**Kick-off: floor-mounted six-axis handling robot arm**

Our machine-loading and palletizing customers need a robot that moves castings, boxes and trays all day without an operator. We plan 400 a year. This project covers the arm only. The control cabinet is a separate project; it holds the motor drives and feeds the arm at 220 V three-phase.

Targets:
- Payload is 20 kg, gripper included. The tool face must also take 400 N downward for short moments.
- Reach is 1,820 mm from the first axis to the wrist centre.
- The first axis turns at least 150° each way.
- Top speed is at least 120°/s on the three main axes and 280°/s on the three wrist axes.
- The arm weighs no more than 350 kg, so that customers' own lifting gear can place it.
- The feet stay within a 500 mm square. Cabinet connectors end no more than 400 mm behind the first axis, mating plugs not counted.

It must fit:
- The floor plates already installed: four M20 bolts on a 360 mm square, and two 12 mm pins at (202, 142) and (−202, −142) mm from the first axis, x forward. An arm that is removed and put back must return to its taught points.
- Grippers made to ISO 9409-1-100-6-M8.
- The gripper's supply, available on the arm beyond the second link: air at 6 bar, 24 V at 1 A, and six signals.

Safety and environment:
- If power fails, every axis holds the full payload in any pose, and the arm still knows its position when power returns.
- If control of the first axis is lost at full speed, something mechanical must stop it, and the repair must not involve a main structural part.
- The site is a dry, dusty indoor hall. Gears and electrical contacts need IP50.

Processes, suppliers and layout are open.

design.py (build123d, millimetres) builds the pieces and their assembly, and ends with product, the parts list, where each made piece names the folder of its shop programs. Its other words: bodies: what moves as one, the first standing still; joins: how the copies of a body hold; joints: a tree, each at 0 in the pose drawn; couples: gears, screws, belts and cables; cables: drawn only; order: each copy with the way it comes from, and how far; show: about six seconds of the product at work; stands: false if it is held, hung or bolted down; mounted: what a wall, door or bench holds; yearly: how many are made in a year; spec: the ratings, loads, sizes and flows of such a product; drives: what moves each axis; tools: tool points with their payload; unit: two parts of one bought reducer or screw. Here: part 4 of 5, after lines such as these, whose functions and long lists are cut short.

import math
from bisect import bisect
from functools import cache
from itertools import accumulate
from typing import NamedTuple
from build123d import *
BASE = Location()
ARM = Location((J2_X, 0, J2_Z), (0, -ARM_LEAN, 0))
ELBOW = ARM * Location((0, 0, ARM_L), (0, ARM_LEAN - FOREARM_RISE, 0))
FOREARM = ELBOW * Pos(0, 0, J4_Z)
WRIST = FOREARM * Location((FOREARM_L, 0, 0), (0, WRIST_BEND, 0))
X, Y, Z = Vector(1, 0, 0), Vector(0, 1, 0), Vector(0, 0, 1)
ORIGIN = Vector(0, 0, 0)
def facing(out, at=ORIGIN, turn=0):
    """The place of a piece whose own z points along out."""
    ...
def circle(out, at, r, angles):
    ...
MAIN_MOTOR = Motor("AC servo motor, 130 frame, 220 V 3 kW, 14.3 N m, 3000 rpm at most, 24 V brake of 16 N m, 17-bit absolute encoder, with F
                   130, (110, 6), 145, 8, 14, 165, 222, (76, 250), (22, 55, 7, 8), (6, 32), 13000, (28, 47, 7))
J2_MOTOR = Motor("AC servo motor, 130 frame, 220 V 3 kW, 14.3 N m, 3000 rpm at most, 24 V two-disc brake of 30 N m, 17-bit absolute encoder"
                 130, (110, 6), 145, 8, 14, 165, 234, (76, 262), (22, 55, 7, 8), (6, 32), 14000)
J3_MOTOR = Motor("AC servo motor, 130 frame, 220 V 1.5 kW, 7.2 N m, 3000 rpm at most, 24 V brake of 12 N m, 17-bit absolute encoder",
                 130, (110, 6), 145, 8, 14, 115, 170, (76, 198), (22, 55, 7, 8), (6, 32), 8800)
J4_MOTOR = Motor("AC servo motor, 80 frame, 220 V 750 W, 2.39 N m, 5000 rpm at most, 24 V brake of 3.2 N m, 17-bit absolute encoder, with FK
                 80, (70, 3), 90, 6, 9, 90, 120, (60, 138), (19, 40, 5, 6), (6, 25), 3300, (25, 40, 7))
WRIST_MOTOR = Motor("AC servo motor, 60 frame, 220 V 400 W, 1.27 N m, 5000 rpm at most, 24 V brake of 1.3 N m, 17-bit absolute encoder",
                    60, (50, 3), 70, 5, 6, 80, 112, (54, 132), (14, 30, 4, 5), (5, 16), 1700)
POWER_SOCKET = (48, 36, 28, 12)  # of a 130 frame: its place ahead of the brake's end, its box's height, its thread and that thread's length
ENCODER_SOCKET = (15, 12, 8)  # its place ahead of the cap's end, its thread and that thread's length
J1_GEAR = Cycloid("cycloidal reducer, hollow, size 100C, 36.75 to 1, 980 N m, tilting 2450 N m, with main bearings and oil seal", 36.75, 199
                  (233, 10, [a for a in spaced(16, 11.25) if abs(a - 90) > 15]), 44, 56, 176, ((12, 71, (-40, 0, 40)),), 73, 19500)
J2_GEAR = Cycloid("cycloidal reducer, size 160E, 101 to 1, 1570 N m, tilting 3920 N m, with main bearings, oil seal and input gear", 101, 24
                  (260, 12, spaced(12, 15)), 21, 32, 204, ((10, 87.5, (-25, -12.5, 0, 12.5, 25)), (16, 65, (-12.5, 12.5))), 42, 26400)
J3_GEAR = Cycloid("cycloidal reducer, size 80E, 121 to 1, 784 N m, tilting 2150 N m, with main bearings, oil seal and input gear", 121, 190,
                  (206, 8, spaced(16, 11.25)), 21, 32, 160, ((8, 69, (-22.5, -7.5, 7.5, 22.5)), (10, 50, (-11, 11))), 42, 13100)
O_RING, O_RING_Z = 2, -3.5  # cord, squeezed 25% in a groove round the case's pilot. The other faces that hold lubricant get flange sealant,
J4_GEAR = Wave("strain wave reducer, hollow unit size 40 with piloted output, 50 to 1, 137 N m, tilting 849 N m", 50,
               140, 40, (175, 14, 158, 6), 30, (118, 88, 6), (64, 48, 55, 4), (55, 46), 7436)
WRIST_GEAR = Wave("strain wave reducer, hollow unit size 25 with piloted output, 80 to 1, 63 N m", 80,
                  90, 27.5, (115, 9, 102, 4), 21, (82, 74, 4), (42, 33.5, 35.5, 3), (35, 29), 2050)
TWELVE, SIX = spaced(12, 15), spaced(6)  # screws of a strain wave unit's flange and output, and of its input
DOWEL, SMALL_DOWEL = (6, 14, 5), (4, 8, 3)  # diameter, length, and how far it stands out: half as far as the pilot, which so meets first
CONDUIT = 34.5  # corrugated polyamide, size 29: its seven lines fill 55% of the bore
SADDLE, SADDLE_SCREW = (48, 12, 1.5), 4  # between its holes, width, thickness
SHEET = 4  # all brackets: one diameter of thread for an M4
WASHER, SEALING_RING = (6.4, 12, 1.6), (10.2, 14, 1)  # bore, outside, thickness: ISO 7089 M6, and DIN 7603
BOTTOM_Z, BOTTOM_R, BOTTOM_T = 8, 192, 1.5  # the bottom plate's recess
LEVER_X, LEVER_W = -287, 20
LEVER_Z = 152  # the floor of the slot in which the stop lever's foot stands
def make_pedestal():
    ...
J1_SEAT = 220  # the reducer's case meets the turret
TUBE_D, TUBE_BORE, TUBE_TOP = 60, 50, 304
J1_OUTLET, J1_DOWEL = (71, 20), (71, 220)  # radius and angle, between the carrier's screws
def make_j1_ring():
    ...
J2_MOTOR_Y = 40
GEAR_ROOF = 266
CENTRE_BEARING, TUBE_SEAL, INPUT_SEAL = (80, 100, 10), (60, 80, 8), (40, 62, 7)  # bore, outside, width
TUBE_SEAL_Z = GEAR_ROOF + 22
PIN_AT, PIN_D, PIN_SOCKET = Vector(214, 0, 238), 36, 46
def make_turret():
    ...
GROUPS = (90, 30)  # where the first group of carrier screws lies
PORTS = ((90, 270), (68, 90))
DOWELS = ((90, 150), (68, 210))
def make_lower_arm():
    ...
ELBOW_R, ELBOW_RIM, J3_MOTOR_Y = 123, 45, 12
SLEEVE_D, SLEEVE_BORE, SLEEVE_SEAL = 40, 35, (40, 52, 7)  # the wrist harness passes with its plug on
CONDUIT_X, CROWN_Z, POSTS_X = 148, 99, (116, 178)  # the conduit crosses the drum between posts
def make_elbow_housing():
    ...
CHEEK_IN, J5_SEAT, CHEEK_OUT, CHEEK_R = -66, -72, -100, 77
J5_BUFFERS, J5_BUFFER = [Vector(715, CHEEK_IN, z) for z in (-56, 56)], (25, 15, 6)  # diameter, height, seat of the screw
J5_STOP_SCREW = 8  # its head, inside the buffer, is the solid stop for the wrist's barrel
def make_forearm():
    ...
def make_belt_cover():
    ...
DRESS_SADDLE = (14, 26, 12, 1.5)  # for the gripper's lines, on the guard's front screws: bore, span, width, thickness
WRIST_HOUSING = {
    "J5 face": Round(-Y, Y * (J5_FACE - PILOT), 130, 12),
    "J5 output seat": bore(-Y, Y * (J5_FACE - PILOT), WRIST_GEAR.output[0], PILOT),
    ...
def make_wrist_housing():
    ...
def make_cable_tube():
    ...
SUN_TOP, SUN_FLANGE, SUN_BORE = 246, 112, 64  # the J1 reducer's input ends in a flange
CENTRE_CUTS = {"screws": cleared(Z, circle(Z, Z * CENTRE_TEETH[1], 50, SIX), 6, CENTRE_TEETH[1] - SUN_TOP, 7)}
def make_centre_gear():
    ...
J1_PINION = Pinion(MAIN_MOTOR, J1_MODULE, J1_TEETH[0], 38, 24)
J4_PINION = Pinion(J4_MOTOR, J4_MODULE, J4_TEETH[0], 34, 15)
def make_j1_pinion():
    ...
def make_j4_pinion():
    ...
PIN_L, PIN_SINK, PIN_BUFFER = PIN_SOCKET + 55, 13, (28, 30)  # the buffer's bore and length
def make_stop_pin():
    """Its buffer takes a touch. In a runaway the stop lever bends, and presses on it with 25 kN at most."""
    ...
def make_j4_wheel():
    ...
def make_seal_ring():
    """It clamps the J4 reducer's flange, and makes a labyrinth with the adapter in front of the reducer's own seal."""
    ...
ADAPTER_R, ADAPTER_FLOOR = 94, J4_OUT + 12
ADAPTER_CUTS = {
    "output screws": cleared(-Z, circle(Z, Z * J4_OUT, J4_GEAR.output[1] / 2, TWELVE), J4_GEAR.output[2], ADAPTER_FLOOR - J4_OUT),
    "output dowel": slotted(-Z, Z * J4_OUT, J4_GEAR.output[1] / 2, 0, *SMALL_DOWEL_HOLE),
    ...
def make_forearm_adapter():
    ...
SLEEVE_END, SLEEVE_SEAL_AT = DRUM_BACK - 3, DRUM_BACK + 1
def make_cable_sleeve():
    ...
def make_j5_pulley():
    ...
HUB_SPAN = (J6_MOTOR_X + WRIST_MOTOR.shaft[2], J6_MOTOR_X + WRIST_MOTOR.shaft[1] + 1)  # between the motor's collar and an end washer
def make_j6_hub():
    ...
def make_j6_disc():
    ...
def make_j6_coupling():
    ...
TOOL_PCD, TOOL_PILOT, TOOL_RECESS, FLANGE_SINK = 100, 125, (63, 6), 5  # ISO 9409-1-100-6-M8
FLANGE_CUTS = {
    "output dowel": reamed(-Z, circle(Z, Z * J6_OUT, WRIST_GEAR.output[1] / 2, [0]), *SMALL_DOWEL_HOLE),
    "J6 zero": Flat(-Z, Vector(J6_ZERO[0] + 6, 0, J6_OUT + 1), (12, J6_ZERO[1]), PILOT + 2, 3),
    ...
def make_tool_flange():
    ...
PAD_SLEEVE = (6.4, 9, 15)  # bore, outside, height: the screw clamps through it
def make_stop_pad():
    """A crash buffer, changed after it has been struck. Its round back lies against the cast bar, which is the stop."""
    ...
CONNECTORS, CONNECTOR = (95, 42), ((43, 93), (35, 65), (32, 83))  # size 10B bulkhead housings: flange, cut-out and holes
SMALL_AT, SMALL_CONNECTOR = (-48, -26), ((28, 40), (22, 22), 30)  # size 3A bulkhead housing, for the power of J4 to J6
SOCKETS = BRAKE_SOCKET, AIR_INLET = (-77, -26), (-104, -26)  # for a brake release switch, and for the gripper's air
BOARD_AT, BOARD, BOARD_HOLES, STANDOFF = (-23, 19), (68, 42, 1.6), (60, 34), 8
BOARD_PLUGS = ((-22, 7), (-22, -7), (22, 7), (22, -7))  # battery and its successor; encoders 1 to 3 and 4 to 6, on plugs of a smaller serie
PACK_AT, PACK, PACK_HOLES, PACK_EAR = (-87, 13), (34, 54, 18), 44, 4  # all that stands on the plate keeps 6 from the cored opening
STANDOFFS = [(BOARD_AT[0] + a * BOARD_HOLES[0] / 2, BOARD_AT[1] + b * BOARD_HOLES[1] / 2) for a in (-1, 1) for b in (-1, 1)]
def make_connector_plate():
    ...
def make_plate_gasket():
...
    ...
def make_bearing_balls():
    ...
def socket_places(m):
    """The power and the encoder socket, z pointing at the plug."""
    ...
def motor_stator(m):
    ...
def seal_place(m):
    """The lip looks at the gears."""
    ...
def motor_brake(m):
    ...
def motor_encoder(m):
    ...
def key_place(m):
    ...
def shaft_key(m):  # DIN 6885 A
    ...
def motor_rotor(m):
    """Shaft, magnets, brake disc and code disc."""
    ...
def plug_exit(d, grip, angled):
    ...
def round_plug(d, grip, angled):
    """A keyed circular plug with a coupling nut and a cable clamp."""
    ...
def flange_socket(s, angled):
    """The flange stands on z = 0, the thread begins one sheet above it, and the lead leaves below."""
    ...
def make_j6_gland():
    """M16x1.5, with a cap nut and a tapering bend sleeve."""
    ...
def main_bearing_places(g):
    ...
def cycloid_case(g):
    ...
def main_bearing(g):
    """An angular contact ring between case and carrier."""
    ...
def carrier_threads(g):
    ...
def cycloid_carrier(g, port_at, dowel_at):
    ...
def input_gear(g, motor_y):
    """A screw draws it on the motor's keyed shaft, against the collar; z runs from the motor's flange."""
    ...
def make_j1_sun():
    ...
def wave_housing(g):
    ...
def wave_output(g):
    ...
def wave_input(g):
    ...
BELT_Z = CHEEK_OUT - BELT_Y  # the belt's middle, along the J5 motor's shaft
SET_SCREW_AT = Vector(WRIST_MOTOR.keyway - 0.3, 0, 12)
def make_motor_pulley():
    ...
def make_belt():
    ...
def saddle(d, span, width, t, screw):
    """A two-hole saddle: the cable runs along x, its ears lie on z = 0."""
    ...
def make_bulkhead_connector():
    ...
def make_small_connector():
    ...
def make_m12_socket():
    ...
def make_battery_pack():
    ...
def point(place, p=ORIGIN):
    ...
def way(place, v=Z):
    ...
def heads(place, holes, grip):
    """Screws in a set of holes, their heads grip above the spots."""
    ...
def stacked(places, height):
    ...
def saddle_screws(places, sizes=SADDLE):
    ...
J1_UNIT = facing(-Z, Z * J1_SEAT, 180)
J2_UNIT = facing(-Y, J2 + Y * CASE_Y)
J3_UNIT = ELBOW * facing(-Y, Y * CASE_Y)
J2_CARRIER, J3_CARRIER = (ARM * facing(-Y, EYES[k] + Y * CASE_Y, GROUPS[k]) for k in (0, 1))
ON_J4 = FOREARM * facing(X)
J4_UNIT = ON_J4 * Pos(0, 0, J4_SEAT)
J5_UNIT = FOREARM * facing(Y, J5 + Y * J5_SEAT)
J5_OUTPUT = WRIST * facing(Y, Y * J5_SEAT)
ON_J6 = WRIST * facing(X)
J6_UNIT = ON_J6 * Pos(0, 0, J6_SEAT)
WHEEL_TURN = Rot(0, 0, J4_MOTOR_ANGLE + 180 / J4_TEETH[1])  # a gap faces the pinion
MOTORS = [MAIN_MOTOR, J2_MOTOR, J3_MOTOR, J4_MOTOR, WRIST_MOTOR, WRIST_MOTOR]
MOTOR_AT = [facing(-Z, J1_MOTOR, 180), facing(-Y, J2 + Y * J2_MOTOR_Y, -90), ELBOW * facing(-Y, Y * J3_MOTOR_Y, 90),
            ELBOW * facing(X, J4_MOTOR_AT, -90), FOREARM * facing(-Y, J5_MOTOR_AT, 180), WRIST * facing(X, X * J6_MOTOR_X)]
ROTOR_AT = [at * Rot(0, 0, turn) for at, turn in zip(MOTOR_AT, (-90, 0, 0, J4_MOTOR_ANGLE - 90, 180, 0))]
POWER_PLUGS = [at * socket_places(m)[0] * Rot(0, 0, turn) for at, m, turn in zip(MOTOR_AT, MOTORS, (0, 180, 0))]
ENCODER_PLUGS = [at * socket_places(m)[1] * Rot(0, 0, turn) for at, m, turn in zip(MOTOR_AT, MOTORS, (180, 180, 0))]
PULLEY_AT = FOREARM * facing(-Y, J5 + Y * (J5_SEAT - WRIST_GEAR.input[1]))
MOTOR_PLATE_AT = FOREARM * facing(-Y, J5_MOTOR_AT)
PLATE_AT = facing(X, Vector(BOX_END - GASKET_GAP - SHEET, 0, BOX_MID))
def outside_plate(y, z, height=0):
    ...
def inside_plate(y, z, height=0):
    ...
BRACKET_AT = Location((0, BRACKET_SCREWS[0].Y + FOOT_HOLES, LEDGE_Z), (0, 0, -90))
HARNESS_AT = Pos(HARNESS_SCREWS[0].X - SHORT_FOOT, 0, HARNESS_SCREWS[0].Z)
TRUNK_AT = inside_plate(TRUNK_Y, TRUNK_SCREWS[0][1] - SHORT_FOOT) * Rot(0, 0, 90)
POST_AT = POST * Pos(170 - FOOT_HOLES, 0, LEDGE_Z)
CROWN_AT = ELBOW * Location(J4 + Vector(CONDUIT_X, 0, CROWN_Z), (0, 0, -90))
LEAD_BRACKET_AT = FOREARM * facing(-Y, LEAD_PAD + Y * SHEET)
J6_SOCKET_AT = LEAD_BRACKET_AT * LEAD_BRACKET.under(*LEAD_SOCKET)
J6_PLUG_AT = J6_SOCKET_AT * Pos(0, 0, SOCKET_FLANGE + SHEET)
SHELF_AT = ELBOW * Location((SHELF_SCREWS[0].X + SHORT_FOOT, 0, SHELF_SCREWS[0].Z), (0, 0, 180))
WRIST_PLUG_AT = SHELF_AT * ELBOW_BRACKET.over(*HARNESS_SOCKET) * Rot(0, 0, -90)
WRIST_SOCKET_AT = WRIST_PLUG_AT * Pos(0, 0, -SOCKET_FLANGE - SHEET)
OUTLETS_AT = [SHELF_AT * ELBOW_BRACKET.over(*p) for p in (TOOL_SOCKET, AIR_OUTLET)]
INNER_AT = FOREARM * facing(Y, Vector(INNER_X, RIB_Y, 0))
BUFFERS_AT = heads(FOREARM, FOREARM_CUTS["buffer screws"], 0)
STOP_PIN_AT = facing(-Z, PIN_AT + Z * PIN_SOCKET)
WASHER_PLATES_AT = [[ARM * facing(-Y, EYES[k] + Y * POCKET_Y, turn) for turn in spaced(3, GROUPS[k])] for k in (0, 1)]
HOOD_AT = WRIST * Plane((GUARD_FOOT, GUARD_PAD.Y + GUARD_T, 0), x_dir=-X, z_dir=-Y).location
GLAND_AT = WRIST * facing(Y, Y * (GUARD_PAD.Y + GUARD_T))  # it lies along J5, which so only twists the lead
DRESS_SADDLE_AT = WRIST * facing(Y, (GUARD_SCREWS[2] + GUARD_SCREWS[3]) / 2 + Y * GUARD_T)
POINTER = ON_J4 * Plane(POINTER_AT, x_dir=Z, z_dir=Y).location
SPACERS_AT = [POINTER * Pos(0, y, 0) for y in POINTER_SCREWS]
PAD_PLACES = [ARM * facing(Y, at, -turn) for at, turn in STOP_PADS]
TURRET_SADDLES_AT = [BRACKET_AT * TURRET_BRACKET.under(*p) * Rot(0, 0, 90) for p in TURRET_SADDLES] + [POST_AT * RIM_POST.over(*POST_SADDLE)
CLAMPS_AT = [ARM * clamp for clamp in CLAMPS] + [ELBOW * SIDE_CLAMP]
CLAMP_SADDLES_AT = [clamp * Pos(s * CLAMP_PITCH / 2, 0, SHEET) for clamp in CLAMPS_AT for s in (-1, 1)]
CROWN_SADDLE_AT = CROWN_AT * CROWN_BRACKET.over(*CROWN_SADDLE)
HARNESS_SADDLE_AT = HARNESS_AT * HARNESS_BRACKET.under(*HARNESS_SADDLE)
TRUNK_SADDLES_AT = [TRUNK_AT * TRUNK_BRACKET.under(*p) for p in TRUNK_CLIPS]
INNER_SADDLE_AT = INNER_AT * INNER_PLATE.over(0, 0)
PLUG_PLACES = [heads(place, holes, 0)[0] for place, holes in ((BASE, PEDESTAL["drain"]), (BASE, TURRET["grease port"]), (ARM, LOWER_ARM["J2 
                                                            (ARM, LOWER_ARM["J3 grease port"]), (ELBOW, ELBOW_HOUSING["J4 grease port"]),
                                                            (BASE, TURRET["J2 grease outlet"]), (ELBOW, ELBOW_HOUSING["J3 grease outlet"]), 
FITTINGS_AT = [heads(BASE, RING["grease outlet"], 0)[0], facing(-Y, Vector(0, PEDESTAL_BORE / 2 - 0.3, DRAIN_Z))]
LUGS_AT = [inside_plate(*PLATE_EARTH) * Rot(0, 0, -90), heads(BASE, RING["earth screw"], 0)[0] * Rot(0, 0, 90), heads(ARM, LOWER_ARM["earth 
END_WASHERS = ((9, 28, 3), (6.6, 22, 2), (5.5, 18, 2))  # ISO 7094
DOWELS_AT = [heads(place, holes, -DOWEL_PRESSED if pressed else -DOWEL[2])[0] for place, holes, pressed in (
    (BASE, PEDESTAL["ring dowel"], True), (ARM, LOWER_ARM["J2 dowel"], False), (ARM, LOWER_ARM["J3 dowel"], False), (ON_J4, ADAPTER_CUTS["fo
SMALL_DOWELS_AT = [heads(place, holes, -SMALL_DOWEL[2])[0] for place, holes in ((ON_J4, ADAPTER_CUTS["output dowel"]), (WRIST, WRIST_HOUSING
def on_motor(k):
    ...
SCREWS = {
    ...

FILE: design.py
    "J6 housing": (4, 16, "wrist", heads(WRIST, WRIST_HOUSING["J6 screws"], WRIST_GEAR.flange[1])),
    "J6 motor": (5, 16, "wrist", on_motor(5)),
    "guard": (4, 8, "wrist", [s for holes in ("guard screws", "guard tab screws") for s in heads(WRIST, WRIST_HOUSING[holes], GUARD_T)[:2]]),
    "dress saddle": (4, 10, "wrist", saddle_screws([DRESS_SADDLE_AT], DRESS_SADDLE[1:])),
    "tool flange": (4, 16, "flange", heads(ON_J6, FLANGE_CUTS["output screws"], -FLANGE_SINK)),
}
WASHED = ("stop pads", "J4 housing", "J4 output", "forearm")  # these have a washer under the head


def screws(size, length):
    return [place * cap_screw(size, length) for d, long, _, places in SCREWS.values() if (d, long) == (size, length) for place in places]


def named(piece, *numbers):
    return [f"{piece}-{n}" for n in numbers or (1,)]


def screws_of(role):
    """The names of the screws that do this job."""
    size, roles = SCREWS[role][:2], list(SCREWS)
    first = 1 + sum(len(SCREWS[r][3]) for r in roles[:roles.index(role)] if SCREWS[r][:2] == size)
    return named("Screw M{}x{}".format(*size), *range(first, first + len(SCREWS[role][3])))


def washers_of(role):
    if role not in WASHED:
        return []
    first = 1 + sum(len(SCREWS[r][3]) for r in WASHED[:WASHED.index(role)])
    return named("Washer M6", *range(first, first + len(SCREWS[role][3])))


def copies(piece, places):
    return [place * piece for place in places]


def in_carrier(k, spot):
    return spot[k][0], spot[k][1] - GROUPS[k]


if __name__ == "__main__":
    assembly = Compound(children=[
        BASE * make_pedestal(),  # Pedestal-1
        BASE * make_j1_ring(),  # J1 ring-1
        BASE * make_cable_tube(),  # Cable tube-1
        facing(-Y, Vector(LEVER_X, LEVER_W / 2, LEVER_Z)) * make_stop_lever(),  # Stop lever-1
        Pos(0, 0, BOTTOM_Z - BOTTOM_T) * make_bottom_plate(),  # Bottom plate-1
        PLATE_AT * make_connector_plate(),  # Connector plate-1
        inside_plate(0, 0) * make_plate_gasket(),  # Plate gasket-1
        *copies(make_bulkhead_connector(), [outside_plate(y, 0) for y in CONNECTORS]),  # Bulkhead connector
        outside_plate(*SMALL_AT) * make_small_connector(),  # Small connector-1
        outside_plate(*BRAKE_SOCKET) * make_m12_socket(),  # M12 socket-1
        *copies(make_air_union(), [outside_plate(*AIR_INLET), OUTLETS_AT[1]]),  # Air union
        *copies(nut(16, 20, 4), [inside_plate(*p) for p in SOCKETS] + [HOOD_AT * GUARD_HOOD.over(GUARD_FOOT, 0)] + stacked(OUTLETS_AT, -SHEET - 4)),  # Nut M16
        *copies(make_standoff(), [inside_plate(*p) for p in STANDOFFS]),  # Standoff
        inside_plate(*BOARD_AT, STANDOFF) * make_battery_board(),  # Battery board-1
        inside_plate(*PACK_AT) * make_battery_pack(),  # Battery pack-1
        TRUNK_AT * make_trunk_bracket(),  # Trunk bracket-1
        TRUNK_SADDLES_AT[0] * saddle(TRUNKS[0], *TRUNK_SADDLES[0], SADDLE_SCREW),  # Power saddle-1
        *copies(saddle(TRUNKS[1], *TRUNK_SADDLES[1], SADDLE_SCREW), [TRUNK_SADDLES_AT[1], INNER_SADDLE_AT]),  # Signal saddle
        *copies(make_earth_lug(), LUGS_AT),  # Earth lug
        *copies(make_hose_fitting(), FITTINGS_AT),  # Hose fitting
        Pos(0, 0, TUBE_TOP) * grommet(TUBE_BORE, 43),  # Tube grommet-1
        J1_UNIT * cycloid_case(J1_GEAR),  # J1 reducer case-1
        facing(-Z, Z * J1_SEAT) * cycloid_carrier(J1_GEAR, *[(r, -angle) for r, angle in (J1_OUTLET, J1_DOWEL)]),  # J1 reducer carrier-1
        *copies(main_bearing(J1_GEAR), [J1_UNIT * Pos(0, 0, z) for z in main_bearing_places(J1_GEAR)]),  # J1 main bearing
        BASE * make_j1_sun(),  # J1 reducer input-1
        J1_UNIT * Pos(0, 0, O_RING_Z) * o_ring(J1_GEAR),  # J1 O-ring-1
        BASE * make_centre_gear(),  # Centre gear-1
        Pos(0, 0, GEAR_ROOF) * bearing_ring(CENTRE_BEARING[0] / 2, BALL_R - 1.5),  # Centre bearing inner ring-1
        Pos(0, 0, GEAR_ROOF) * bearing_ring(BALL_R + 1.5, CENTRE_BEARING[1] / 2),  # Centre bearing outer ring-1
        Pos(0, 0, GEAR_ROOF) * make_bearing_balls(),  # Centre bearing balls-1
        BASE * make_turret(),  # Turret-1
        facing(-Z, Z * TUBE_SEAL_Z) * lip_seal(*TUBE_SEAL),  # Tube seal-1
        STOP_PIN_AT * make_stop_pin(),  # Stop pin-1
        STOP_PIN_AT * Pos(0, 0, PIN_L - PIN_BUFFER[1]) * make_pin_buffer(),  # Pin buffer-1
        ROTOR_AT[0] * make_j1_pinion(),  # J1 pinion-1
        ROTOR_AT[0] * Pos(0, 0, J1_PINION.span[1]) * washer(*END_WASHERS[0]),  # End washer M8-1
        MOTOR_AT[0] * motor_stator(MAIN_MOTOR),  # Main motor stator-1
        MOTOR_AT[0] * motor_brake(MAIN_MOTOR),  # Main motor brake-1
        MOTOR_AT[0] * motor_encoder(MAIN_MOTOR),  # Main motor encoder-1
        ROTOR_AT[0] * motor_rotor(MAIN_MOTOR),  # Main motor rotor-1
        MOTOR_AT[0] * seal_place(MAIN_MOTOR) * lip_seal(*MAIN_MOTOR.seal),  # Main motor seal-1
        MOTOR_AT[1] * motor_stator(J2_MOTOR),  # J2 motor stator-1
        MOTOR_AT[1] * motor_brake(J2_MOTOR),  # J2 motor brake-1
        MOTOR_AT[1] * motor_encoder(J2_MOTOR),  # J2 motor encoder-1
        ROTOR_AT[1] * motor_rotor(J2_MOTOR),  # J2 motor rotor-1
        *copies(shaft_key(MAIN_MOTOR), [at * key_place(MAIN_MOTOR) for at in ROTOR_AT[:3]]),  # Key 6x32
        POWER_PLUGS[0] * round_plug(*POWER_SOCKET[2:], False),  # Straight power plug-1
        *copies(round_plug(*POWER_SOCKET[2:], True), POWER_PLUGS[1:]),  # Angled power plug
        *copies(round_plug(*ENCODER_SOCKET[1:], True), ENCODER_PLUGS),  # Encoder plug
        *copies(lip_seal(*INPUT_SEAL), stacked(MOTOR_AT[1:3], MAIN_MOTOR.pilot[1] + 2)),  # Input seal
        J2_UNIT * cycloid_case(J2_GEAR),  # J2 reducer case-1
        J2_CARRIER * cycloid_carrier(J2_GEAR, in_carrier(0, PORTS), in_carrier(0, DOWELS)),  # J2 reducer carrier-1
        *copies(main_bearing(J2_GEAR), [J2_UNIT * Pos(0, 0, z) for z in main_bearing_places(J2_GEAR)]),  # J2 main bearing
        ROTOR_AT[1] * input_gear(J2_GEAR, J2_MOTOR_Y),  # J2 input gear-1
        J2_UNIT * Pos(0, 0, O_RING_Z) * o_ring(J2_GEAR),  # J2 O-ring-1
        BRACKET_AT * make_turret_bracket(),  # Turret bracket-1
        POST_AT * make_rim_post(),  # Rim post-1
        HARNESS_AT * make_harness_bracket(),  # Harness bracket-1
        *copies(saddle(CONDUIT, *SADDLE, SADDLE_SCREW), TURRET_SADDLES_AT + CLAMP_SADDLES_AT + [CROWN_SADDLE_AT, HARNESS_SADDLE_AT]),  # Conduit saddle
        ARM * make_lower_arm(),  # Lower arm-1
        *copies(make_stop_pad(), PAD_PLACES),  # Stop pad
        *copies(washer(*PAD_SLEEVE), PAD_PLACES),  # Pad sleeve
        *copies(washer(*WASHER), [place for role in WASHED for place in stacked(SCREWS[role][3], -WASHER[2])]),  # Washer M6
        *copies(make_j2_washer_plate(), WASHER_PLATES_AT[0]),  # J2 washer plate
        *copies(make_j3_washer_plate(), WASHER_PLATES_AT[1]),  # J3 washer plate
        *copies(make_clamp_plate(), CLAMPS_AT),  # Clamp plate
        ELBOW * make_elbow_housing(),  # Elbow housing-1
        J3_UNIT * cycloid_case(J3_GEAR),  # J3 reducer case-1
        J3_CARRIER * cycloid_carrier(J3_GEAR, in_carrier(1, PORTS), in_carrier(1, DOWELS)),  # J3 reducer carrier-1
        *copies(main_bearing(J3_GEAR), [J3_UNIT * Pos(0, 0, z) for z in main_bearing_places(J3_GEAR)]),  # J3 main bearing
        ROTOR_AT[2] * input_gear(J3_GEAR, J3_MOTOR_Y),  # J3 input gear-1
        J3_UNIT * Pos(0, 0, O_RING_Z) * o_ring(J3_GEAR),  # J3 O-ring-1
        MOTOR_AT[2] * motor_stator(J3_MOTOR),  # J3 motor stator-1
        MOTOR_AT[2] * motor_brake(J3_MOTOR),  # J3 motor brake-1
        MOTOR_AT[2] * motor_encoder(J3_MOTOR),  # J3 motor encoder-1
        ROTOR_AT[2] * motor_rotor(J3_MOTOR),  # J3 motor rotor-1
        J3_UNIT * make_elbow_stop(),  # Elbow stop-1
        CROWN_AT * make_crown_bracket(),  # Crown bracket-1
        SHELF_AT * make_elbow_bracket(),  # Elbow bracket-1
        WRIST_SOCKET_AT * flange_socket(WRIST_SOCKET, True),  # Wrist socket-1
        WRIST_PLUG_AT * round_plug(*WRIST_SOCKET[:2], False),  # Wrist plug-1
        OUTLETS_AT[0] * make_m12_socket(),  # Tool socket-1
        MOTOR_AT[3] * motor_stator(J4_MOTOR),  # J4 motor stator-1
        MOTOR_AT[3] * motor_brake(J4_MOTOR),  # J4 motor brake-1
        MOTOR_AT[3] * motor_encoder(J4_MOTOR),  # J4 motor encoder-1
        ROTOR_AT[3] * motor_rotor(J4_MOTOR),  # J4 motor rotor-1
        MOTOR_AT[3] * seal_place(J4_MOTOR) * lip_seal(*J4_MOTOR.seal),  # J4 motor seal-1
        ROTOR_AT[3] * key_place(J4_MOTOR) * shaft_key(J4_MOTOR),  # Key 6x25-1
        ROTOR_AT[3] * make_j4_pinion(),  # J4 pinion-1
        ROTOR_AT[3] * Pos(0, 0, J4_PINION.span[1]) * washer(*END_WASHERS[1]),  # End washer M6-1
        ON_J4 * WHEEL_TURN * make_j4_wheel(),  # J4 wheel-1
        J4_UNIT * wave_housing(J4_GEAR),  # J4 reducer housing-1
        J4_UNIT * wave_output(J4_GEAR),  # J4 reducer output-1
        J4_UNIT * WHEEL_TURN * wave_input(J4_GEAR),  # J4 reducer input-1
        ON_J4 * make_seal_ring(),  # Seal ring-1
        ON_J4 * Pos(0, 0, SLEEVE_SEAL_AT) * lip_seal(*SLEEVE_SEAL),  # Sleeve seal-1
        *copies(washer(5.3, 10, POINTER_POST), SPACERS_AT),  # Spacer
        POINTER * Pos(0, 0, POINTER_POST) * make_zero_pointer(),  # Zero pointer-1
        ON_J4 * make_forearm_adapter(),  # Forearm adapter-1
        ON_J4 * make_cable_sleeve(),  # Cable sleeve-1
        *copies(grommet(SLEEVE_BORE, 28), [ON_J4 * Pos(0, 0, ADAPTER_FLOOR + 4), ON_J4 * facing(-Z, Z * SLEEVE_END)]),  # Sleeve grommet
        FOREARM * make_forearm(),  # Forearm-1
        INNER_AT * make_inner_plate(),  # Inner plate-1
        *copies(make_j5_buffer(), BUFFERS_AT),  # J5 buffer
        *copies(motor_stator(WRIST_MOTOR), MOTOR_AT[4:]),  # Wrist motor stator
        *copies(motor_brake(WRIST_MOTOR), MOTOR_AT[4:]),  # Wrist motor brake
        *copies(motor_encoder(WRIST_MOTOR), MOTOR_AT[4:]),  # Wrist motor encoder
        *copies(motor_rotor(WRIST_MOTOR), ROTOR_AT[4:]),  # Wrist motor rotor
        *copies(shaft_key(WRIST_MOTOR), [at * key_place(WRIST_MOTOR) for at in ROTOR_AT[4:]]),  # Key 5x16
        MOTOR_PLATE_AT * make_j5_motor_plate(),  # J5 motor plate-1
        ROTOR_AT[4] * make_motor_pulley(),  # Motor pulley-1
        ROTOR_AT[4] * facing(X, SET_SCREW_AT + X * 6) * make_set_screw(),  # Set screw-1
        MOTOR_PLATE_AT * Pos(0, 0, BELT_Z) * make_belt(),  # Belt-1
        PULLEY_AT * make_j5_pulley(),  # J5 pulley-1
        FOREARM * facing(-Y, Y * CHEEK_OUT) * make_cover_gasket(),  # Cover gasket-1
        FOREARM * make_belt_cover(),  # Belt cover-1
        LEAD_BRACKET_AT * make_lead_bracket(),  # Lead bracket-1
        J6_SOCKET_AT * flange_socket(J6_SOCKET, False),  # J6 socket-1
        J6_PLUG_AT * round_plug(*J6_SOCKET[:2], False),  # J6 plug-1
        *copies(wave_housing(WRIST_GEAR), [J5_UNIT, J6_UNIT]),  # Wrist reducer housing
        *copies(wave_output(WRIST_GEAR), [J5_OUTPUT, J6_UNIT]),  # Wrist reducer output
        *copies(wave_input(WRIST_GEAR), [J5_UNIT, J6_UNIT]),  # Wrist reducer input
        WRIST * make_wrist_housing(),  # Wrist housing-1
        ON_J6 * make_j6_hub(),  # J6 hub-1
        ON_J6 * Pos(0, 0, HUB_SPAN[1]) * washer(*END_WASHERS[2]),  # End washer M5-1
        ON_J6 * make_j6_disc(),  # J6 disc-1
        ON_J6 * make_j6_coupling(),  # J6 coupling-1
        ON_J6 * make_tool_flange(),  # Tool flange-1
        HOOD_AT * make_guard_hood(),  # Guard hood-1
        WRIST * Pos(0, 0, GUARD_W / 2) * make_front_cheek(),  # Front cheek-1
        WRIST * Pos(0, 0, -GUARD_W / 2 - GUARD_T) * make_rear_cheek(),  # Rear cheek-1
        GLAND_AT * make_j6_gland(),  # J6 gland-1
        DRESS_SADDLE_AT * saddle(*DRESS_SADDLE, SADDLE_SCREW),  # Dress saddle-1
        *copies(washer(*SEALING_RING), PLUG_PLACES),  # Sealing ring
        *copies(make_screw_plug(), stacked(PLUG_PLACES, SEALING_RING[2])),  # Screw plug
        *copies(dowel(*DOWEL[:2]), DOWELS_AT),  # Dowel 6x14
        *copies(dowel(*SMALL_DOWEL[:2]), SMALL_DOWELS_AT),  # Dowel 4x8
        *screws(3, 6),  # Screw M3x6
        *screws(3, 12),  # Screw M3x12
        *screws(3, 25),  # Screw M3x25
        *screws(4, 5),  # Screw M4x5
        *screws(4, 6),  # Screw M4x6
        *screws(4, 8),  # Screw M4x8
        *screws(4, 10),  # Screw M4x10
        *screws(4, 12),  # Screw M4x12
        *screws(4, 16),  # Screw M4x16
        *screws(4, 20),  # Screw M4x20
        *screws(4, 45),  # Screw M4x45
        *screws(5, 10),  # Screw M5x10
        *screws(5, 12),  # Screw M5x12
        *screws(5, 16),  # Screw M5x16
        *screws(5, 25),  # Screw M5x25
        *screws(5, 30),  # Screw M5x30
        *screws(6, 12),  # Screw M6x12
        *screws(6, 16),  # Screw M6x16
        *screws(6, 20),  # Screw M6x20
        *screws(6, 25),  # Screw M6x25
        *screws(6, 30),  # Screw M6x30
        *screws(6, 40),  # Screw M6x40
        *screws(8, 20),  # Screw M8x20
        *screws(8, 30),  # Screw M8x30
        *screws(8, 40),  # Screw M8x40
        *screws(8, 60),  # Screw M8x60
        *screws(10, 35),  # Screw M10x35
        *screws(10, 40),  # Screw M10x40
        *screws(10, 65),  # Screw M10x65
        *screws(10, 70),  # Screw M10x70
        *screws(10, 100),  # Screw M10x100
        *screws(12, 40),  # Screw M12x40
        *screws(12, 50),  # Screw M12x50
        *screws(16, 40),  # Screw M16x40
    ])

# ---------------------------------------------------------------- the product
BLUE, BLACK = "#1f5fff paint", "#26262a paint"


def made(name, material, finish):
    return {name: {"folder": name.lower().replace(" ", "_"), "material": material, "finish": finish}}


def bought(name, sold_as, material, finish, grams, threads=()):
    return {name: {"bought": sold_as, "material": material, "finish": finish, "grams": round(grams, 1), **({"threads": list(threads)} if threads else {})}}


def seal_grams(d, outside, w):
    return (outside ** 2 - d ** 2) * w / 580


def motor_pieces(name, m):
    sockets = [[thread(True, d, place.position, Vector(way(place)), grip, 1)] * (m.side > 100) for place, (d, grip) in zip(socket_places(m), (POWER_SOCKET[2:], ENCODER_SOCKET[1:]))]
    return (bought(f"{name} stator", m.name, "steel", BLACK, 0.59 * m.grams) | bought(f"{name} brake", m.name, "steel", BLACK, 0.2 * m.grams, sockets[0])
            | bought(f"{name} encoder", m.name, "aluminium", BLACK, 0.01 * m.grams, sockets[1])
            | bought(f"{name} rotor", m.name, "steel", "bright steel", 0.2 * m.grams, [thread(False, m.shaft[3], Z * m.shaft[1], -Z, 2.3 * m.shaft[3])])
            | (bought(f"{name} seal", m.name, "rubber FKM", "black rubber", seal_grams(*m.seal)) if m.seal else {}))


def cycloid_pieces(joint, g, input_name, input_grams, input_threads=()):
    """The case comes bare, and its rim is painted once it is bolted on."""
    return (bought(f"{joint} reducer case", g.name, "alloy steel", BLUE, 0.28 * g.grams) | bought(f"{joint} reducer carrier", g.name, "alloy steel", "grey steel", 0.67 * g.grams - input_grams, carrier_threads(g))
            | bought(f"{joint} main bearing", g.name, "bearing steel", "ground steel", 0.025 * g.grams) | bought(input_name, g.name, "alloy steel", "bright steel", input_grams, input_threads)
            | {f"{joint} O-ring": {"bought": f"ORING {g.body - 1.5 * O_RING:g}x{O_RING}", "material": "rubber NBR", "finish": "black rubber"}})


def wave_pieces(name, g, finish):
    outputs = [thread(False, g.output[2], p, -Z, 2 * g.output[2] + 3) for p in circle(Z, Z * g.face, g.output[1] / 2, TWELVE)]
    inputs = [thread(False, g.input[3], p, Z, 8) for p in circle(Z, Z * -g.input[1], g.input[2] / 2, SIX)]
    return (bought(f"{name} housing", g.name, "alloy steel", finish, 0.73 * g.grams) | bought(f"{name} output", g.name, "bearing steel", "bright steel", 0.2 * g.grams, outputs)
            | bought(f"{name} input", g.name, "alloy steel", "bright steel", 0.07 * g.grams, inputs))


def seal_piece(name, sizes):
    d, outside, w = sizes
    return bought(name, f"rotary shaft seal {d} x {outside} x {w}, type A, nbr", "rubber NBR", "black rubber", seal_grams(*sizes))


def plug_piece(name, sold_as, sizes, grams):
    return bought(name, sold_as, "aluminium", "nickel", grams, [thread(False, sizes[0], Z * 0.5, Z, sizes[1] - 0.5, 1)])


def hybrid_pieces(name, poles, s, angled, grams):
    """A flange socket and its plug."""
    sold_as = f"keyed hybrid circular {{}} M{s.thread}, {poles}, 250 V 10 A, screened"
    return (bought(f"{name} socket", sold_as.format("flange socket"), "zinc, nickel plated", "nickel", grams, [thread(True, s.thread, Z * (SOCKET_FLANGE + SHEET), Z, s.grip, 1)])
            | plug_piece(f"{name} plug", sold_as.format("angled plug" if angled else "plug"), s[:2], grams))


BEARING_NAME = "thin section bearing {} x {} x {}, radial, 15 kN".format(*CENTRE_BEARING)
PIECES = [
    made("Pedestal", "ductile iron EN-GJS-500-7", BLUE), made("J1 ring", "cast iron", BLUE), made("Turret", "ductile iron", BLUE),
    *[made(name, "aluminium A356", BLUE) for name in ("Lower arm", "Elbow housing", "Forearm", "Belt cover", "Wrist housing")],  # the foundry heat-treats them to T6
    *[made(name, "aluminium 6061-T6", BLUE) for name in ("Seal ring", "Forearm adapter")],

    *[made(name, "case-hardening steel 16MnCr5", "ground steel") for name in ("Centre gear", "J1 pinion", "J4 pinion", "J4 wheel")],  # a gear shop grinds the flanks to DIN quality 6, from stock that is not drawn
    *[made(name, "steel C45", "blackened steel") for name in ("Cable tube", "Cable sleeve", "J6 hub", "J6 coupling")],
    made("Stop pin", "alloy steel 42CrMo4", "blackened steel"), made("J6 disc", "acetal (POM)", "black plastic"),
    made("Tool flange", "steel C45", "nickel"), made("J5 pulley", "aluminium 6061-T6", "aluminium"),
    *[made(name, "mild steel S235", BLACK) for name in ("Connector plate", "Turret bracket", "Rim post", "Clamp plate", "Crown bracket", "Zero pointer", "Lead bracket", "Harness bracket", "Trunk bracket", "Elbow bracket")],
    *[made(name, "mild steel S235", "blackened steel") for name in ("Elbow stop", "J5 motor plate", "Inner plate")], made("Stop lever", "structural steel S355", "blackened steel"),
    *[made(name, "steel DC01", "#3a3a3c paint") for name in ("Guard hood", "Front cheek", "Rear cheek")],
    *[made(name, "rubber NBR", "black rubber") for name in ("Stop pad", "Plate gasket", "Cover gasket")],
    made("Battery board", "FR4", "green"), made("Bottom plate", "galvanised steel DX51D", "zinc steel"),
    *[made(f"{joint} washer plate", "wear steel 450 HB", "grey steel") for joint in ("J2", "J3")],  # phosphated and oiled: no paint lies in the carrier screws' grip
    motor_pieces("Main motor", MAIN_MOTOR), motor_pieces("J2 motor", J2_MOTOR), motor_pieces("J3 motor", J3_MOTOR), motor_pieces("J4 motor", J4_MOTOR), motor_pieces("Wrist motor", WRIST_MOTOR),
    cycloid_pieces("J1", J1_GEAR, "J1 reducer input", 900, [thread(False, 6, Vector(p.X, p.Y, SUN_TOP), -Z, 9.5) for p in CENTRE_CUTS["screws"].spots]),
    cycloid_pieces("J2", J2_GEAR, "J2 input gear", 620), cycloid_pieces("J3", J3_GEAR, "J3 input gear", 550),
    wave_pieces("J4 reducer", J4_GEAR, "bright steel"), wave_pieces("Wrist reducer", WRIST_GEAR, BLUE),
    bought("Centre bearing outer ring", BEARING_NAME, "bearing steel", "ground steel", 75), bought("Centre bearing inner ring", BEARING_NAME, "bearing steel", "ground steel", 65),
    bought("Centre bearing balls", BEARING_NAME, "steel balls in a brass cage", "brass", 22),
    seal_piece("Tube seal", TUBE_SEAL), seal_piece("Input seal", INPUT_SEAL), seal_piece("Sleeve seal", SLEEVE_SEAL),
    *[bought("Key {}x{}".format(*m.key), "parallel key DIN6885 A {0} x {0} x {1}, steel C45".format(*m.key), "steel C45", "bright steel", m.key[0] ** 2 * m.key[1] / 133) for m in (MAIN_MOTOR, J4_MOTOR, WRIST_MOTOR)],
    bought("End washer M8", "washer ISO7094 M8, 28 x 3", "steel", "zinc steel", 13), bought("End washer M6", "washer ISO7094 M6, 22 x 2", "steel", "zinc steel", 5.4),
    bought("End washer M5", "washer ISO7094 M5, 18 x 2", "steel", "zinc steel", 3.6),
    bought("Motor pulley", "timing pulley HTD 5M, 30 teeth, 9 mm belt, bore 14, keyway", "aluminium 6061", "aluminium", 65, [thread(False, 5, Vector(16, 0, SET_SCREW_AT.Z), -X, 16 - WRIST_MOTOR.keyway)]),
    {"Belt": {"bought": "timing belt round-tooth 5 mm, 9 wide, endless, 560 long, 112 teeth", "material": "rubber", "finish": "black rubber", "grams": 17, "flexible": True}},
    plug_piece("Straight power plug", "keyed circular servo plug, size 20, 6 poles, 500 V 46 A, straight", POWER_SOCKET[2:], 95),
    plug_piece("Angled power plug", "keyed circular servo plug, size 20, 6 poles, 500 V 46 A, angled", POWER_SOCKET[2:], 120),
    plug_piece("Encoder plug", "keyed circular encoder plug, 7 poles, 30 V 2 A, angled", ENCODER_SOCKET[1:], 25),
    bought("Bulkhead connector", "heavy-duty bulkhead connector, size 10B, keyed, with earth contact", "aluminium", "#7a7d80 paint", 210),  # one insert has 12 x 40 A, the other 42 x 10 A
    bought("Small connector", "heavy-duty bulkhead connector, size 3A, 12 poles, 400 V 10 A, keyed, with earth contact", "zinc", "#7a7d80 paint", 55),
    hybrid_pieces("Wrist", "10 power and 10 signal poles", WRIST_SOCKET, False, 80), hybrid_pieces("J6", "6 power and 6 signal poles", J6_SOCKET, False, 45),
    bought("Tool socket", "circular connector M12 A, 12 pins, panel, 30 V, 1.5 A", "brass, nickel plated", "nickel", 21, [thread(True, 16, ORIGIN, -Z, 15, 1.5)]),
    bought("Air union", f"push-in bulkhead union M16x1.5 for {AIR_TUBE} mm tube, 10 bar", "brass, nickel plated", "nickel", 32, [thread(True, 16, ORIGIN, -Z, UNION_BACK, 1.5)]),
    bought("M12 socket", "circular connector M12 A, 8 pins, panel, 30 V, 2 A", "brass, nickel plated", "nickel", 21, [thread(True, 16, ORIGIN, -Z, 15, 1.5)]),
    bought("J6 gland", "cable gland M16x1.5 for 9 mm cable, with strain relief and bend sleeve", "brass, nickel plated", BLACK, 30, [thread(True, GLAND, ORIGIN, -Z, 9, 1.5)]),
    bought("Nut M16", "toothed lock nut M16x1.5", "brass, nickel plated", "nickel", 5, [thread(False, 16, ORIGIN, Z, 4, 1.5)]),
    bought("Standoff", "hexagon standoff M3 x 8, male-female, short stud", "brass", "brass", 1.5, [thread(True, 3, ORIGIN, -Z, 3), thread(False, 3, Z * STANDOFF, -Z, 6)]),
    bought("Battery pack", "encoder backup battery, 3.6 V 5.4 Ah primary cells, fused, in a case with a keyed plug", "ABS", "black plastic", 55),
    bought("Conduit saddle", f"two-hole saddle for {CONDUIT} mm conduit", "stainless steel 304", "bright steel", 19),
    *[bought(name, f"two-hole saddle for {d} mm cable", "stainless steel 304", "bright steel", 0.55 * d) for name, d in zip(("Power saddle", "Signal saddle"), TRUNKS)],
    bought("Dress saddle", f"two-hole saddle for {DRESS_SADDLE[0]} mm cable, holes {DRESS_SADDLE[1]} apart", "stainless steel 304", "bright steel", 7),
    bought("Tube grommet", f"brush grommet for a {TUBE_BORE} mm bore", "rubber NBR", "black rubber", 11),  # its bristles close round the trunks, and are not drawn
    bought("Sleeve grommet", f"split edge grommet for a {SLEEVE_BORE} mm bore", "rubber NBR", "black rubber", 7),
    bought("Pin buffer", f"buffer sleeve {PIN_BUFFER[0]} x {PIN_D} x {PIN_BUFFER[1]}, polyurethane 95 Shore A", "TPU", "black rubber", 15),
    bought("J5 buffer", f"screw-on rubber stop {J5_BUFFER[0]} x {J5_BUFFER[1]} with a steel washer moulded in, for M{J5_STOP_SCREW}", "rubber NBR", "black rubber", 10),
    bought("Hose fitting", "push-in hose fitting M10x1 for 8 mm hose, coated thread", "brass, nickel plated", "nickel", 15, [thread(True, 10, ORIGIN, -Z, 7, 1)]),
    bought("Earth lug", "crimp ring terminal M4, 2.5 mm2", "copper, tinned", "nickel", 1.5),
    bought("Pad sleeve", "spacer sleeve 6.4 x 9 x 15", "steel", "zinc steel", 3.7), {"Washer M6": {"bought": "ISO7089 M6", "finish": "zinc steel"}},
    bought("Spacer", "spacer sleeve 5.3 x 10 x 12", "steel", "blackened steel", 5),
    bought("Sealing ring", "flat sealing ring DIN 7603 10 x 14 x 1, copper, for M10", "copper", "copper", 0.64),
    bought("Screw plug", "screw plug DIN908 M10x1, steel, hexagon socket 5", "mild steel S235", "zinc steel", 7.3, [thread(True, 10, Z * -1.5, -Z, 6.5, 1)]),
    {"Set screw": {"bought": "ISO4026 M5x6"}, "Dowel 6x14": {"bought": "ISO2338 6x14"}, "Dowel 4x8": {"bought": "ISO2338 4x8"}},
    {f"Screw M{d}x{long}": {"bought": f"ISO4762 M{d}x{long}", "finish": "zinc steel"} for d, long, _, _ in SCREWS.values()},
]


def one(*pieces):
    return [name if name[-1].isdigit() and "-" in name[-3:] else f"{name}-1" for name in pieces]


def motor_case(name, n=1):
    return [f"{name} {part}-{n}" for part in ("stator", "brake", "encoder")]


def cycloid_unit(joint):
    return one(f"{joint} reducer case", f"{joint} reducer carrier") + named(f"{joint} main bearing", 1, 2)


def wave_unit(name, n=1):
    return [f"{name} {part}-{n}" for part in ("housing", "output", "input")]


def plugs(*numbers):
    return named("Sealing ring", *numbers) + named("Screw plug", *numbers)


BODIES = {
    "base": [],
    "turret": one("Turret", "J1 reducer case", "J1 O-ring", "Centre bearing outer ring", "Centre bearing balls", "Tube seal", "Stop pin", "Pin buffer", "Straight power plug", "Angled power plug", "Input seal",
                  "J2 reducer case", "J2 O-ring", "Turret bracket", "Rim post", "Harness bracket") + plugs(2, 6) + named("J1 main bearing", 1, 2) + named("J2 main bearing", 1, 2)
    + motor_case("Main motor") + named("Main motor seal") + motor_case("J2 motor") + named("Encoder plug", 1, 2) + named("Conduit saddle", 1, 2, 3, 11),
    "J1 centre gear": one("J1 reducer input", "Centre gear", "Centre bearing inner ring"),
    "J1 rotor": one("Main motor rotor", "Key 6x32", "J1 pinion", "End washer M8"),
    "J2 rotor": one("J2 motor rotor", "Key 6x32-2", "J2 input gear"),
    "lower arm": one("Lower arm", "J2 reducer carrier", "J3 reducer carrier") + named("Stop pad", 1, 2, 3, 4) + named("Clamp plate", 1, 2) + named("Conduit saddle", 4, 5, 6, 7)
    + plugs(3, 4) + named("Dowel 6x14", 2, 3) + named("Pad sleeve", 1, 2, 3, 4) + named("J2 washer plate", 1, 2, 3) + named("J3 washer plate", 1, 2, 3) + named("Earth lug", 3),
    "elbow": one("Elbow housing", "J3 reducer case", "J3 O-ring", "Input seal-2", "Angled power plug-2", "Encoder plug-3", "Elbow stop", "Crown bracket", "J4 reducer housing", "Seal ring",
                 "Sleeve seal", "Zero pointer", "Clamp plate-3", "Elbow bracket", "Wrist socket", "Wrist plug", "Tool socket", "Air union-2") + named("Nut M16", 4, 5) + named("Spacer", 1, 2)
    + plugs(5, 7, 8) + named("J3 main bearing", 1, 2) + motor_case("J3 motor") + motor_case("J4 motor") + named("J4 motor seal") + named("Conduit saddle", 8, 9, 10),
    "J3 rotor": one("J3 motor rotor", "Key 6x32-3", "J3 input gear"),
    "J4 wheel": one("J4 wheel", "J4 reducer input"),
    "J4 rotor": one("J4 motor rotor", "Key 6x25", "J4 pinion", "End washer M6"),
    "forearm": one("Forearm", "Forearm adapter", "Cable sleeve", "J4 reducer output", "Wrist reducer housing", "J5 motor plate", "Belt", "Cover gasket", "Belt cover", "Lead bracket", "J6 socket", "J6 plug",
                   "Inner plate", "Signal saddle-2", "Dowel 6x14-4", "Dowel 4x8") + motor_case("Wrist motor") + named("Sleeve grommet", 1, 2) + named("J5 buffer", 1, 2),
    "J5 pulley": one("J5 pulley", "Wrist reducer input"),
    "J5 rotor": one("Wrist motor rotor", "Key 5x16", "Motor pulley", "Set screw"),
    "wrist": one("Wrist housing", "Wrist reducer output", "Wrist reducer housing-2", "Guard hood", "Front cheek", "Rear cheek", "J6 gland", "Dress saddle", "Nut M16-3", "Dowel 4x8-2") + motor_case("Wrist motor", 2),
    "J6 rotor": one("Wrist motor rotor-2", "Key 5x16-2", "J6 hub", "End washer M5", "J6 disc", "J6 coupling", "Wrist reducer input-2"),
    "flange": one("Tool flange", "Wrist reducer output-2", "Dowel 4x8-3"),
}
for role, (_, _, body, _) in SCREWS.items():
    BODIES[body] += screws_of(role) + washers_of(role)


def hinge(name, on, moves, place, axis=Z, travel=None):
    return {"name": name, "type": "hinge", "on": on, "moves": moves, "at": point(place), "axis": way(place, axis), **({"range": travel} if travel else {})}


def put(pieces, place, side=Z, travel=60):
    return {"put": one(*pieces), "from": way(place, side), "travel": travel}


def drive_in(role, travel=0):
    """One step for each direction from which the screws of a job go in."""
    _, length, _, places = SCREWS[role]
    steps = {}
    for name, place in zip(screws_of(role), places):
        steps.setdefault(tuple(round(v, 3) for v in way(place)), {"put": [], "from": way(place), "travel": travel or length + 1})["put"].append(name)
    return [put(washers_of(role), places[0], Z, travel or 10)] * (role in WASHED) + list(steps.values())


def group(name, first, steps, place, side, travel):
    """Built aside on its first pieces, then put in as one."""
    return [{"group": name, "steps": [{"put": one(*first)}, *steps]}, {"put": [f"@{name}"], "from": way(place, side), "travel": travel}]


def motor_group(k, name, n, key, steps=(), travel=70, path=()):
    """path: the moves, in the motor's frame, if it doesn't go straight in."""
    built, fitted = group(f"J{k + 1} motor", motor_case(name, n) + [f"{name} rotor-{n}"] + [f"{name} seal-{n}"] * bool(MOTORS[k].seal), [put([key], ROTOR_AT[k], X, 10), *steps], MOTOR_AT[k], -Z, travel)
    return [built, {"put": fitted["put"], "path": [way(MOTOR_AT[k], move) for move in path]} if path else fitted]


def plug_in(k, power):
    return [put([power], POWER_PLUGS[k], Z, 14), put([f"Encoder plug-{k + 1}"], ENCODER_PLUGS[k], Z, 10)]


def clip_on(first, places):
    return [put([f"Conduit saddle-{first + k}"], place, Z, 35) for k, place in enumerate(places)]


def stop_up(*numbers):
    return [put([name], PLUG_PLACES[n - 1], Z, 14) for n in numbers for name in plugs(n)]


def bolt_carrier(joint, gear):
    return [put(named(f"{joint} washer plate", 1, 2, 3), BASE, -Y, 60), *[step for size, _, _ in gear.out_screws for step in drive_in(f"{joint} carrier M{size}")]]


TURRET_STEPS = [
    put(["Tube seal"], BASE, -Z, 80),
    *group("J1 reducer", cycloid_unit("J1") + ["J1 reducer input"], [  # the dowel goes first, while an anvil reaches the carrier's back
        put(["Dowel 6x14-5"], BASE, -Z, 12), put(["J1 O-ring"], BASE, Z, 30), put(["Centre gear"], BASE, Z, 10), *drive_in("centre gear"),
        put(["Centre bearing inner ring", "Centre bearing outer ring", "Centre bearing balls"], BASE, Z, 12)], BASE, -Z, 70),
    *drive_in("J1 case"), put(["Stop pin"], BASE, -Z, PIN_SOCKET + 5), put(["Pin buffer"], BASE, -Z, 35), *drive_in("stop pin"), *stop_up(2, 6),
]
PEDESTAL_STEPS = [
    put(["Dowel 6x14"], BASE, Z, 10), *stop_up(1), put(["Hose fitting-2"], BASE, -Y, 10),
    *group("J1 ring", ["J1 ring"], [put(["Cable tube"], BASE, -Z, 165), put(["Hose fitting", "Earth lug-2"], BASE, -Z, 10), *drive_in("base earth")], BASE, Z, 45),
    *drive_in("J1 ring"), put(["Stop lever"], BASE, Z, 55), *drive_in("stop lever"),
]
SHELF_STEPS = [
    put(["Wrist socket"], WRIST_SOCKET_AT, -Z, 20), *drive_in("wrist socket"), put(["Tool socket", "Air union-2"], OUTLETS_AT[0], Z, 20), put(named("Nut M16", 4, 5), OUTLETS_AT[0], -Z, 15),
]
ELBOW_STEPS = [
    *stop_up(7), put(["Input seal-2"], ELBOW, Y), *group("J3 reducer", cycloid_unit("J3"), [put(["Dowel 6x14-3"], ELBOW, -Y, 12), put(["J3 O-ring"], ELBOW, Y, 60)], ELBOW, -Y, 100), *drive_in("J3 case"),
    *motor_group(2, "J3 motor", 1, "Key 6x32-3", [put(["J3 input gear"], MOTOR_AT[2], Z, 55), *drive_in("J3 input gear", 90)], travel=165), *drive_in("J3 motor"), put(["Elbow stop"], ELBOW, -Y, 25), *drive_in("elbow stop"),
    put(["Sleeve seal"], ELBOW, -X, 12),
    *group("J4 reducer", wave_unit("J4 reducer"), [put(["J4 wheel"], ELBOW, -X, 10), *drive_in("J4 wheel"), put(["Dowel 4x8"], ELBOW, X, 8)], ELBOW, X, 105),
    put(["Seal ring"], ELBOW, X, 30), *drive_in("J4 housing"),
    *group("adapter", ["Forearm adapter"], [put(["Cable sleeve"], ELBOW, X, 180), put(["Sleeve grommet"], ELBOW, X, 20), put(["Dowel 6x14-4"], ELBOW, X, 10)], ELBOW, X, 155), *drive_in("J4 output"),
    put(["Sleeve grommet-2"], ELBOW, -X, 15), *stop_up(5, 8),
    *group("elbow bracket", ["Elbow bracket"], SHELF_STEPS, ELBOW, Z, 30), *drive_in("elbow bracket"),
    *motor_group(3, "J4 motor", 1, "Key 6x25", [put(["J4 pinion"], MOTOR_AT[3], Z, 40), put(["End washer M6"], MOTOR_AT[3], Z, 5), *drive_in("J4 pinion")], travel=55), *drive_in("J4 motor"),
    put(named("Spacer", 1, 2), POINTER, Z, 5), put(["Zero pointer"], POINTER, Z, 5), *drive_in("zero pointer"),
]
WRIST_STEPS = [  # the J6 reducer's input is turned through its bore until the coupling's slots take the disc's tongues
    put(["Wrist housing"], BASE, Y, 30), *drive_in("J5 output"),
    *motor_group(5, "Wrist motor", 2, "Key 5x16-2", [put(["J6 hub"], WRIST, X, 30), put(["End washer M5"], WRIST, X, 5), *drive_in("J6 hub")], travel=135), *drive_in("J6 motor"), put(["J6 disc"], WRIST, X, 60),
    *group("J6 reducer", wave_unit("Wrist reducer", 2), [put(["J6 coupling"], WRIST, -X, 10), *drive_in("J6 coupling"), put(["Dowel 4x8-3"], WRIST, X, 8)], WRIST, X, 60), *drive_in("J6 housing"),
    put(["Tool flange"], WRIST, X, 10), *drive_in("tool flange"),
]
PLATE_STEPS = [
    put(named("Bulkhead connector", 1, 2) + ["Small connector"], BASE, -X, 30), *drive_in("connectors"), *drive_in("small connector"),
    put(["M12 socket", "Air union"], BASE, -X, 20), put(named("Nut M16", 1, 2), BASE, X, 15),
    put(named("Standoff", 1, 2, 3, 4), BASE, X, 5), put(["Battery board"], BASE, X, 20), *drive_in("board"), put(["Battery pack"], BASE, X, 25), *drive_in("battery"), put(["Plate gasket"], BASE, X, 30),
    put(["Earth lug"], BASE, X, 5), *drive_in("plate earth"), put(["Trunk bracket"], BASE, X, 30), *drive_in("trunk bracket"), put(["Power saddle", "Signal saddle"], BASE, Z, 25), *drive_in("trunk saddles"),
]
ORDER = [
    {"put": ["Turret-1"]}, *TURRET_STEPS,  # it lies upside down in a cradle until the bottom plate is on, so that all these screws are driven from above
    *group("pedestal", ["Pedestal"], PEDESTAL_STEPS, BASE, -Z, 150), *drive_in("J1 carrier"), put(["Bottom plate"], BASE, -Z, 10), *drive_in("bottom plate"),
    put(["Tube grommet"], BASE, Z, 15), put(["Harness bracket"], BASE, Z, 10), *drive_in("harness bracket"), *clip_on(11, [HARNESS_SADDLE_AT]), *drive_in("harness saddle"),
    *motor_group(0, "Main motor", 1, "Key 6x32", [put(["J1 pinion"], MOTOR_AT[0], Z, 55), put(["End washer M8"], MOTOR_AT[0], Z, 5), *drive_in("J1 pinion")], travel=400), *drive_in("J1 motor"),
    put(["Turret bracket", "Rim post"], BASE, Z, 10), *drive_in("turret brackets"),
    put(["Input seal"], BASE, Y, 190), *group("J2 reducer", cycloid_unit("J2"), [put(["Dowel 6x14-2"], BASE, -Y, 10), put(["J2 O-ring"], BASE, Y, 80)], BASE, -Y, 250), *drive_in("J2 case"),
    *motor_group(1, "J2 motor", 1, "Key 6x32-2", [put(["J2 input gear"], MOTOR_AT[1], Z, 55), *drive_in("J2 input gear", 120)], travel=355), *drive_in("J2 motor"),
    *group("lower arm", ["Lower arm"], [*[put(named(name, 1, 2, 3, 4), BASE, Y, 30) for name in ("Stop pad", "Pad sleeve")], *drive_in("stop pads")], BASE, -Y, 140),
    *bolt_carrier("J2", J2_GEAR), put(["Earth lug-3"], BASE, -Y, 10), *drive_in("arm earth"),
    *group("elbow", ["Elbow housing"], ELBOW_STEPS, BASE, Y, 60), *bolt_carrier("J3", J3_GEAR), *stop_up(3, 4),
    put(["Forearm"], FOREARM, X, 15),
    *[{"put": [name], "path": [way(ON_J4, Z * 40), way(ON_J4, Vector(p.X, p.Y))]}  # laid in from the side, in front of their notches
      for names in (washers_of("forearm"), screws_of("forearm")) for name, p in zip(names, ADAPTER_CUTS["forearm screws"].spots)],
    # the wrist harness comes in by the window with its clamp and plugs on, and its rear plug passes the sleeve
    {"group": "inner clamp", "steps": [{"put": ["Inner plate-1"]}, put(["Signal saddle-2"], INNER_AT, Z, 20), *drive_in("inner saddle")]},
    {"put": ["@inner clamp"], "path": [way(FOREARM, move) for move in (Y * 14, X * 119, Y * 150)]}, *drive_in("inner plate"), put(["Wrist plug"], WRIST_PLUG_AT, Z, 12),
    put(named("J5 buffer", 1, 2), BASE, Y, 10), *drive_in("J5 buffers"),
    *group("J5 reducer", wave_unit("Wrist reducer"), [put(["J5 pulley"], BASE, -Y, 10), *drive_in("J5 pulley"), put(["Dowel 4x8-2"], BASE, Y, 8)], BASE, Y, 70), *drive_in("J5 housing"),
    *motor_group(4, "Wrist motor", 1, "Key 5x16", [put(["J5 motor plate"], MOTOR_AT[4], Z, 35), *drive_in("J5 motor"), put(["Motor pulley"], MOTOR_AT[4], Z, 30), put(["Set screw"], ROTOR_AT[4], X, 10)],
                 path=(X * -7, Z * 140)),
    *drive_in("motor plate"), {"put": ["Belt-1"], "in_place": "wound"},  # the endless belt is bent over the flanged pulley, slid on the other, and tensioned by the slots
    put(["Cover gasket"], BASE, -Y, 35), put(["Belt cover"], BASE, -Y, 40), *drive_in("belt cover"), *WRIST_STEPS,
    # the J6 motor is plugged first; the guard then slides on along the lead
    *group("guard", ["Guard hood"], [put(["Front cheek"], WRIST, Z, 5), put(["Rear cheek"], WRIST, -Z, 5)], WRIST, -X, 180), *drive_in("guard"),
    put(["Dress saddle"], WRIST, Y, 10), *drive_in("dress saddle"), put(["J6 gland"], WRIST, Y, 12), {"put": ["Nut M16-3"], "path": [way(WRIST, move) for move in (Y * -10, X * 29, Y * 30)]},
    *clip_on(1, TURRET_SADDLES_AT), *drive_in("turret saddles"),
    put(named("Clamp plate", 1, 2), BASE, -Y), put(["Clamp plate-3"], BASE, Y, 10), *clip_on(4, CLAMP_SADDLES_AT), *drive_in("arm saddles"), *drive_in("side saddles"),
    put(["Crown bracket"], ELBOW, Z, 35), *drive_in("crown bracket"), *clip_on(10, [CROWN_SADDLE_AT]), *drive_in("crown saddle"),
    put(["Lead bracket"], BASE, Y, 10), *drive_in("lead bracket"), put(["J6 socket"], BASE, Y, 20), *drive_in("J6 socket"), put(["J6 plug"], BASE, Y, 10),
    *plug_in(0, "Straight power plug"), *plug_in(1, "Angled power plug"), *plug_in(2, "Angled power plug-2"),
    *group("connector plate", ["Connector plate"], PLATE_STEPS, BASE, -X, 150), *drive_in("connector plate"),
]


def cable(d, *legs, finish="black rubber"):
    """legs: a body, then its stations. A station is a point in the body's link, or a place whose z is the cable's direction."""
    frames = {"base": BASE, "turret": BASE, "lower arm": ARM, "elbow": ELBOW, "forearm": FOREARM, "wrist": WRIST}
    marks = [(body, s.position, Vector(way(s))) if isinstance(s, Location) else (body, Vector(point(frames[body], Vector(s))), None) for body, *stations in legs for s in stations]
    through = []
    for k, (body, at, heading) in enumerate(marks):
        sides = [b[1] - a[1] for a, b in zip(marks[max(k - 1, 0):k + 1], marks[max(k, 1):k + 2])]
        heading = heading or sum((side.normalized() / side.length for side in sides), Vector())
        through.append([body, tuple(at), tuple(heading.normalized())])
    return {"d": d, "finish": finish, "through": through}


def held(place, sense=1, d=CONDUIT):
    """The station in a saddle."""
    return place * Location((0, 0, d / 2), (0, 90 * sense, 0))


def into(place):
    return place * Rot(180, 0, 0)


POWER_IN = [into(place * plug_exit(*POWER_SOCKET[2:], k > 0)) for k, place in enumerate(POWER_PLUGS)] + [into(at * socket_places(m)[0]) for at, m in zip(MOTOR_AT[3:], MOTORS[3:])]
ENCODER_IN = [into(place * plug_exit(*ENCODER_SOCKET[1:], True)) for place in ENCODER_PLUGS] + [into(at * socket_places(m)[1]) for at, m in zip(MOTOR_AT[3:], MOTORS[3:])]
BOARD_PLUG_AT = [inside_plate(BOARD_AT[0] + x, BOARD_AT[1] + y, STANDOFF + BOARD[2]) for x, y in BOARD_PLUGS]
LUG_IN = [at * facing(-X, LUG_END) for at in LUGS_AT]
FORK, CONDUIT_END = (-15, 0, 330), (-10, 72, 144)  # where the leads leave the harness, on the turret and behind the elbow
SLACK = ((-122, 69, 56), (-36, 155, 38), (68, 144, 26), (82, 38, 35), (54, 11, 54))  # a loop in the pedestal, for J1's twist and to draw the connector plate out
EARTH_LOOP = ((-228, 72, 94), (-150, 32, 94), (-80, -14, 94), (-38, -66, 98), (-48, -116, 108), (-98, -110, 128), (-122, -62, 143))  # 540 long: the plate comes out 240 with its earth on
# The conduit's free loops, 400 long over J2 and 430 over J3, bend to no less than three diameters in any pose; where it is clamped still, to two
TURRET_RUN = ((-31, -2, 403), (-74, -10, 433), (-124, -25, 431), (-162, -48, 403), (-176, -85, 368)), ((-163, -226, 355), (-129, -298, 356), (-68, -349, 356))
J2_LOOP = ((-131, -357, -71), (-87, -333, -75), (-52, -298, -68), (-27, -259, -49), (-14, -221, -20), (-11, -190, 19), (-17, -169, 64))
J3_LOOP = ((0, -170, -19), (36, -187, 40), (77, -194, 99), (114, -178, 157), (140, -140, 212))
CROWN_RUN = ((CONDUIT_X, -45, 303), (CONDUIT_X, 2, 316), (156, 49, 308), (175, 85, 280), (192, 106, 238), (191, 115, 191), (164, 115, 151))
# The J6 lead, torsion-proof, arches from its plug into the gland on J5's axis: it keeps a radius of ten diameters, and J5 twists 360 of it
J6_LOOP = ((576, 165, -20), (621, 203, -16), (679, 216, -11), (737, 202, -6), (782, 164, -2))
# The wrist harness, of 360 degrees a metre, lies loose in the sleeve and in a coil behind its clamp: J4 twists 770 of it
J4_COIL = ((267, 14, 0), (292, 26, 14), (321, 24, 37), (348, -8, 49), (364, -41, 24), (369, -41, -19), (370, -8, -47), (374, 33, -33), (386, 44, 8), (401, 18, 37), (415, -14, 35), (425, -30, 25))
WRIST_FORK = held(INNER_SADDLE_AT, 1, TRUNKS[1]) * Pos(0, 0, 14)
EARTH, AIR = "#9bb81e plastic", "black plastic"
